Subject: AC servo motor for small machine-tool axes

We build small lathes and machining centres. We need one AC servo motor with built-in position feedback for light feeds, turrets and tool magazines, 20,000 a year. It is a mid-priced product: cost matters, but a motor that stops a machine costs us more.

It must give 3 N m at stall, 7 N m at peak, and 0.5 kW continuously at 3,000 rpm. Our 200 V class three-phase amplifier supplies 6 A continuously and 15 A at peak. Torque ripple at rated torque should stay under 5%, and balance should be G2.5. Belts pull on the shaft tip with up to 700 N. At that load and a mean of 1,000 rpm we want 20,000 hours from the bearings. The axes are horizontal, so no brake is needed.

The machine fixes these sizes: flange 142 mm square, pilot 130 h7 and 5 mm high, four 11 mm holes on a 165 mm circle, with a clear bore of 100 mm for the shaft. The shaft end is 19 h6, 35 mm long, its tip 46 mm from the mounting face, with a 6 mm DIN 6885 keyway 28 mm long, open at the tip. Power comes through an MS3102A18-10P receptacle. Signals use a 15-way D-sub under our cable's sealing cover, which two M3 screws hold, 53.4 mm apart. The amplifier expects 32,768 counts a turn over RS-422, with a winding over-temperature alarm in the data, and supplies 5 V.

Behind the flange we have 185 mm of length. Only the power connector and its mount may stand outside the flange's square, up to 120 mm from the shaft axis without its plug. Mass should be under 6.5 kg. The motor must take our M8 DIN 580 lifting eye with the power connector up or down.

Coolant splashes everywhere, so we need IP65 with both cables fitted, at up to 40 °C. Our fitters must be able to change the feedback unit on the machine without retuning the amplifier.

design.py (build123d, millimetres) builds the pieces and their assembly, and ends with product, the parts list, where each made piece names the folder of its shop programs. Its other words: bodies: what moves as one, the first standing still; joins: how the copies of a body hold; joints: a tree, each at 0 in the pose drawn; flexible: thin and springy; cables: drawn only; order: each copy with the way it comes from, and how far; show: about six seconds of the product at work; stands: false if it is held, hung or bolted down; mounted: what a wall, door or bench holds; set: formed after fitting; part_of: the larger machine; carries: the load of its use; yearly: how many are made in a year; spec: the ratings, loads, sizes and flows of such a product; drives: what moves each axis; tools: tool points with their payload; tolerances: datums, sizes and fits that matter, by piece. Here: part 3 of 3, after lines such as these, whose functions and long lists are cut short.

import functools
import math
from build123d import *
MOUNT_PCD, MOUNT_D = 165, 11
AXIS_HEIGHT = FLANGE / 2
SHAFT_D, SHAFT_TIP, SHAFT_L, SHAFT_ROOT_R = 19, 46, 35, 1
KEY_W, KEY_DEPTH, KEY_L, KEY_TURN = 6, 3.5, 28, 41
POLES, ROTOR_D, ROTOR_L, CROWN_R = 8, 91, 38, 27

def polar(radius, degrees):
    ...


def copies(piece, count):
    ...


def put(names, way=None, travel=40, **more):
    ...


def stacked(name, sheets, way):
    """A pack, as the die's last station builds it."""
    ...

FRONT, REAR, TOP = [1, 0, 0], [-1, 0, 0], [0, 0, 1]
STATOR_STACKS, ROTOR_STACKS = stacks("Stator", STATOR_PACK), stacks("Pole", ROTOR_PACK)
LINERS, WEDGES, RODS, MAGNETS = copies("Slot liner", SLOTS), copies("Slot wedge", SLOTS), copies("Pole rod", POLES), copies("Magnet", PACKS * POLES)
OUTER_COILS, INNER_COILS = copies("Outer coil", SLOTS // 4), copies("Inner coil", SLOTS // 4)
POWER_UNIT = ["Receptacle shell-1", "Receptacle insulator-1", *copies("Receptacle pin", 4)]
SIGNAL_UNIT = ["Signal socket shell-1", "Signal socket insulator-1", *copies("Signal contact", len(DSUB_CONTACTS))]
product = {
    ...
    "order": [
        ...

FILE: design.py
        {"group": "stator", "steps": [
            stacked("rear stator pack", STATOR_STACKS[0], FRONT),
            put("@rear stator pack"),
            stacked("front stator pack", STATOR_STACKS[1], FRONT),
            put("@front stator pack", FRONT),
            put(copies("Dowel", 2), FRONT, 60),
            put(LINERS, FRONT, 60),
            # the inserting machine draws each wedge in together with its coil
            put(WEDGES, FRONT, 60),
            put(OUTER_COILS, in_place="wound"),
            put(INNER_COILS, in_place="wound"),
            put("Thermostat-1", REAR)]},
        put("@stator", REAR),
        {"group": "rotor", "steps": [
            put("End plate-1"),
            put(RODS, REAR, 60),
            stacked("rear rotor pack", ROTOR_STACKS[0], FRONT),
            put("@rear rotor pack", FRONT, 60),
            put(MAGNETS[:POLES], FRONT, 60),
            stacked("front rotor pack", ROTOR_STACKS[1], REAR),
            put("@front rotor pack", FRONT),
            put(MAGNETS[POLES:], FRONT),
            put("End plate-2", FRONT),
            put("Shaft-1", FRONT, 90),
            # The rotor is now impregnated, magnetised in a fixture that its keyway clocks, and balanced to G2.5 in two planes, with a half key in the keyway
            # and putty in the end plates' pockets; none of these has a step
            put(["Rear bearing inner-1", "Rear bearing outer-1"], REAR)]},
        put("@rotor", REAR, 140),
        put("Circlip-1", FRONT, 60),
        put(["Oil seal-1", "Seal garter-1"], FRONT, 60),
        {"group": "rear end", "steps": [put("Rear bracket-1"), put("Earth lug-1", FRONT), put("Earth washer-1", FRONT), put("Earth screw-1", FRONT),
                                        put("Lead guard-1", FRONT), put(copies("Guard screw", 4), FRONT), put("Wave washer-1", FRONT)]},
        put("@rear end", REAR, 50),
        put(copies("Tie bolt", 4), REAR, 100),
        put("Receptacle gasket-1", TOP),
        put(POWER_UNIT, TOP),
        put(copies("Lock washer", 4), TOP),
        put(copies("Receptacle screw", 4), TOP),
        put("Thermostat pads-1", REAR),
        put("Seat O-ring-1", REAR),
        put("Coupling-1", REAR),
        {"group": "encoder", "steps": [
            put("Encoder base-1"),
            put("Thermostat pins-1", FRONT),
            put(copies("Board dowel", 2), REAR),
            {"group": "spindle", "steps": [
                put("Encoder spindle-1"),
                put(["Spindle bearing outer-2", "Spindle bearing inner-2"], REAR),
                put("Bearing spacer-1", REAR),
                put(["Spindle bearing outer-1", "Spindle bearing inner-1"], REAR),
                put("Hub pin-1", [0, *polar(1, KEY_TURN)], 15)]},
            put("@spindle", FRONT),
            put("Disc hub-1", REAR),
            put("Emitter-1", REAR),
            put("Code disc-1", REAR),
            {"group": "board", "steps": [put("Encoder board-1"), put("Detector-1", FRONT), put(["Signal header-1", "Emitter header-1"], REAR)]},
            put("@board", REAR),
            put(copies("Board screw", 3), REAR),
            put("Emitter plug-1", REAR),
            put("Cap O-ring-1", REAR),
            # the signal leads are soldered to the socket before it goes into the cap, and plugged in with the cap held aside
            {"group": "cap", "steps": [put("Encoder cap-1"), put(copies("Insert", 2), TOP), put(SIGNAL_UNIT, path=[[0, 0, -7], [70, 0, 0]]), put(copies("Jack post", 2), TOP)]},
            put("Signal plug-1", REAR),
            put("@cap", REAR, 50),
            put(copies("Cap washer", 4), REAR, 70),
            put(copies("Cap screw", 4), REAR, 70)]},
        # Tab, keyway, slots, cross pin and flat clock the disc to the magnets within 2 degrees. With its slot in a gauge, each encoder is told the rest
        # over its serial line and keeps it in EEPROM, so that any encoder fits any motor; the end test checks it with the rotor locked by direct current
        put("@encoder", REAR),
        put(copies("Encoder screw", 4), REAR, 80),
    ],
    "show": [{"move": {"shaft": 90}, "seconds": 0.6}, {"move": {"shaft": 180}, "seconds": 0.6}, {"move": {"shaft": 270}, "seconds": 0.6},
             {"move": {"shaft": 1440}, "seconds": 2.4, "steady": True}, {"move": {"shaft": 0}, "seconds": 2}],
    "carries": [{"on": ["Shaft-1"], "newtons": 700}],
    "stands": False,
    "mounted": ["Front bracket-1"],
    "part_of": "machine tool feed axis",
    "spec": {"size": [210, 142, 178], "grams": 5000, "volts": 200, "watts": 500, "ip": 65, "mates": [["Front bracket-1", f"PCD {MOUNT_PCD}"]],
             "loads": [{"on": "Shaft-1", "newtons": 700, "way": [0, 0, -1], "at": [SHAFT_TIP, 0, AXIS_HEIGHT]}, {"joint": "shaft", "newton_metres": 7}]},
}
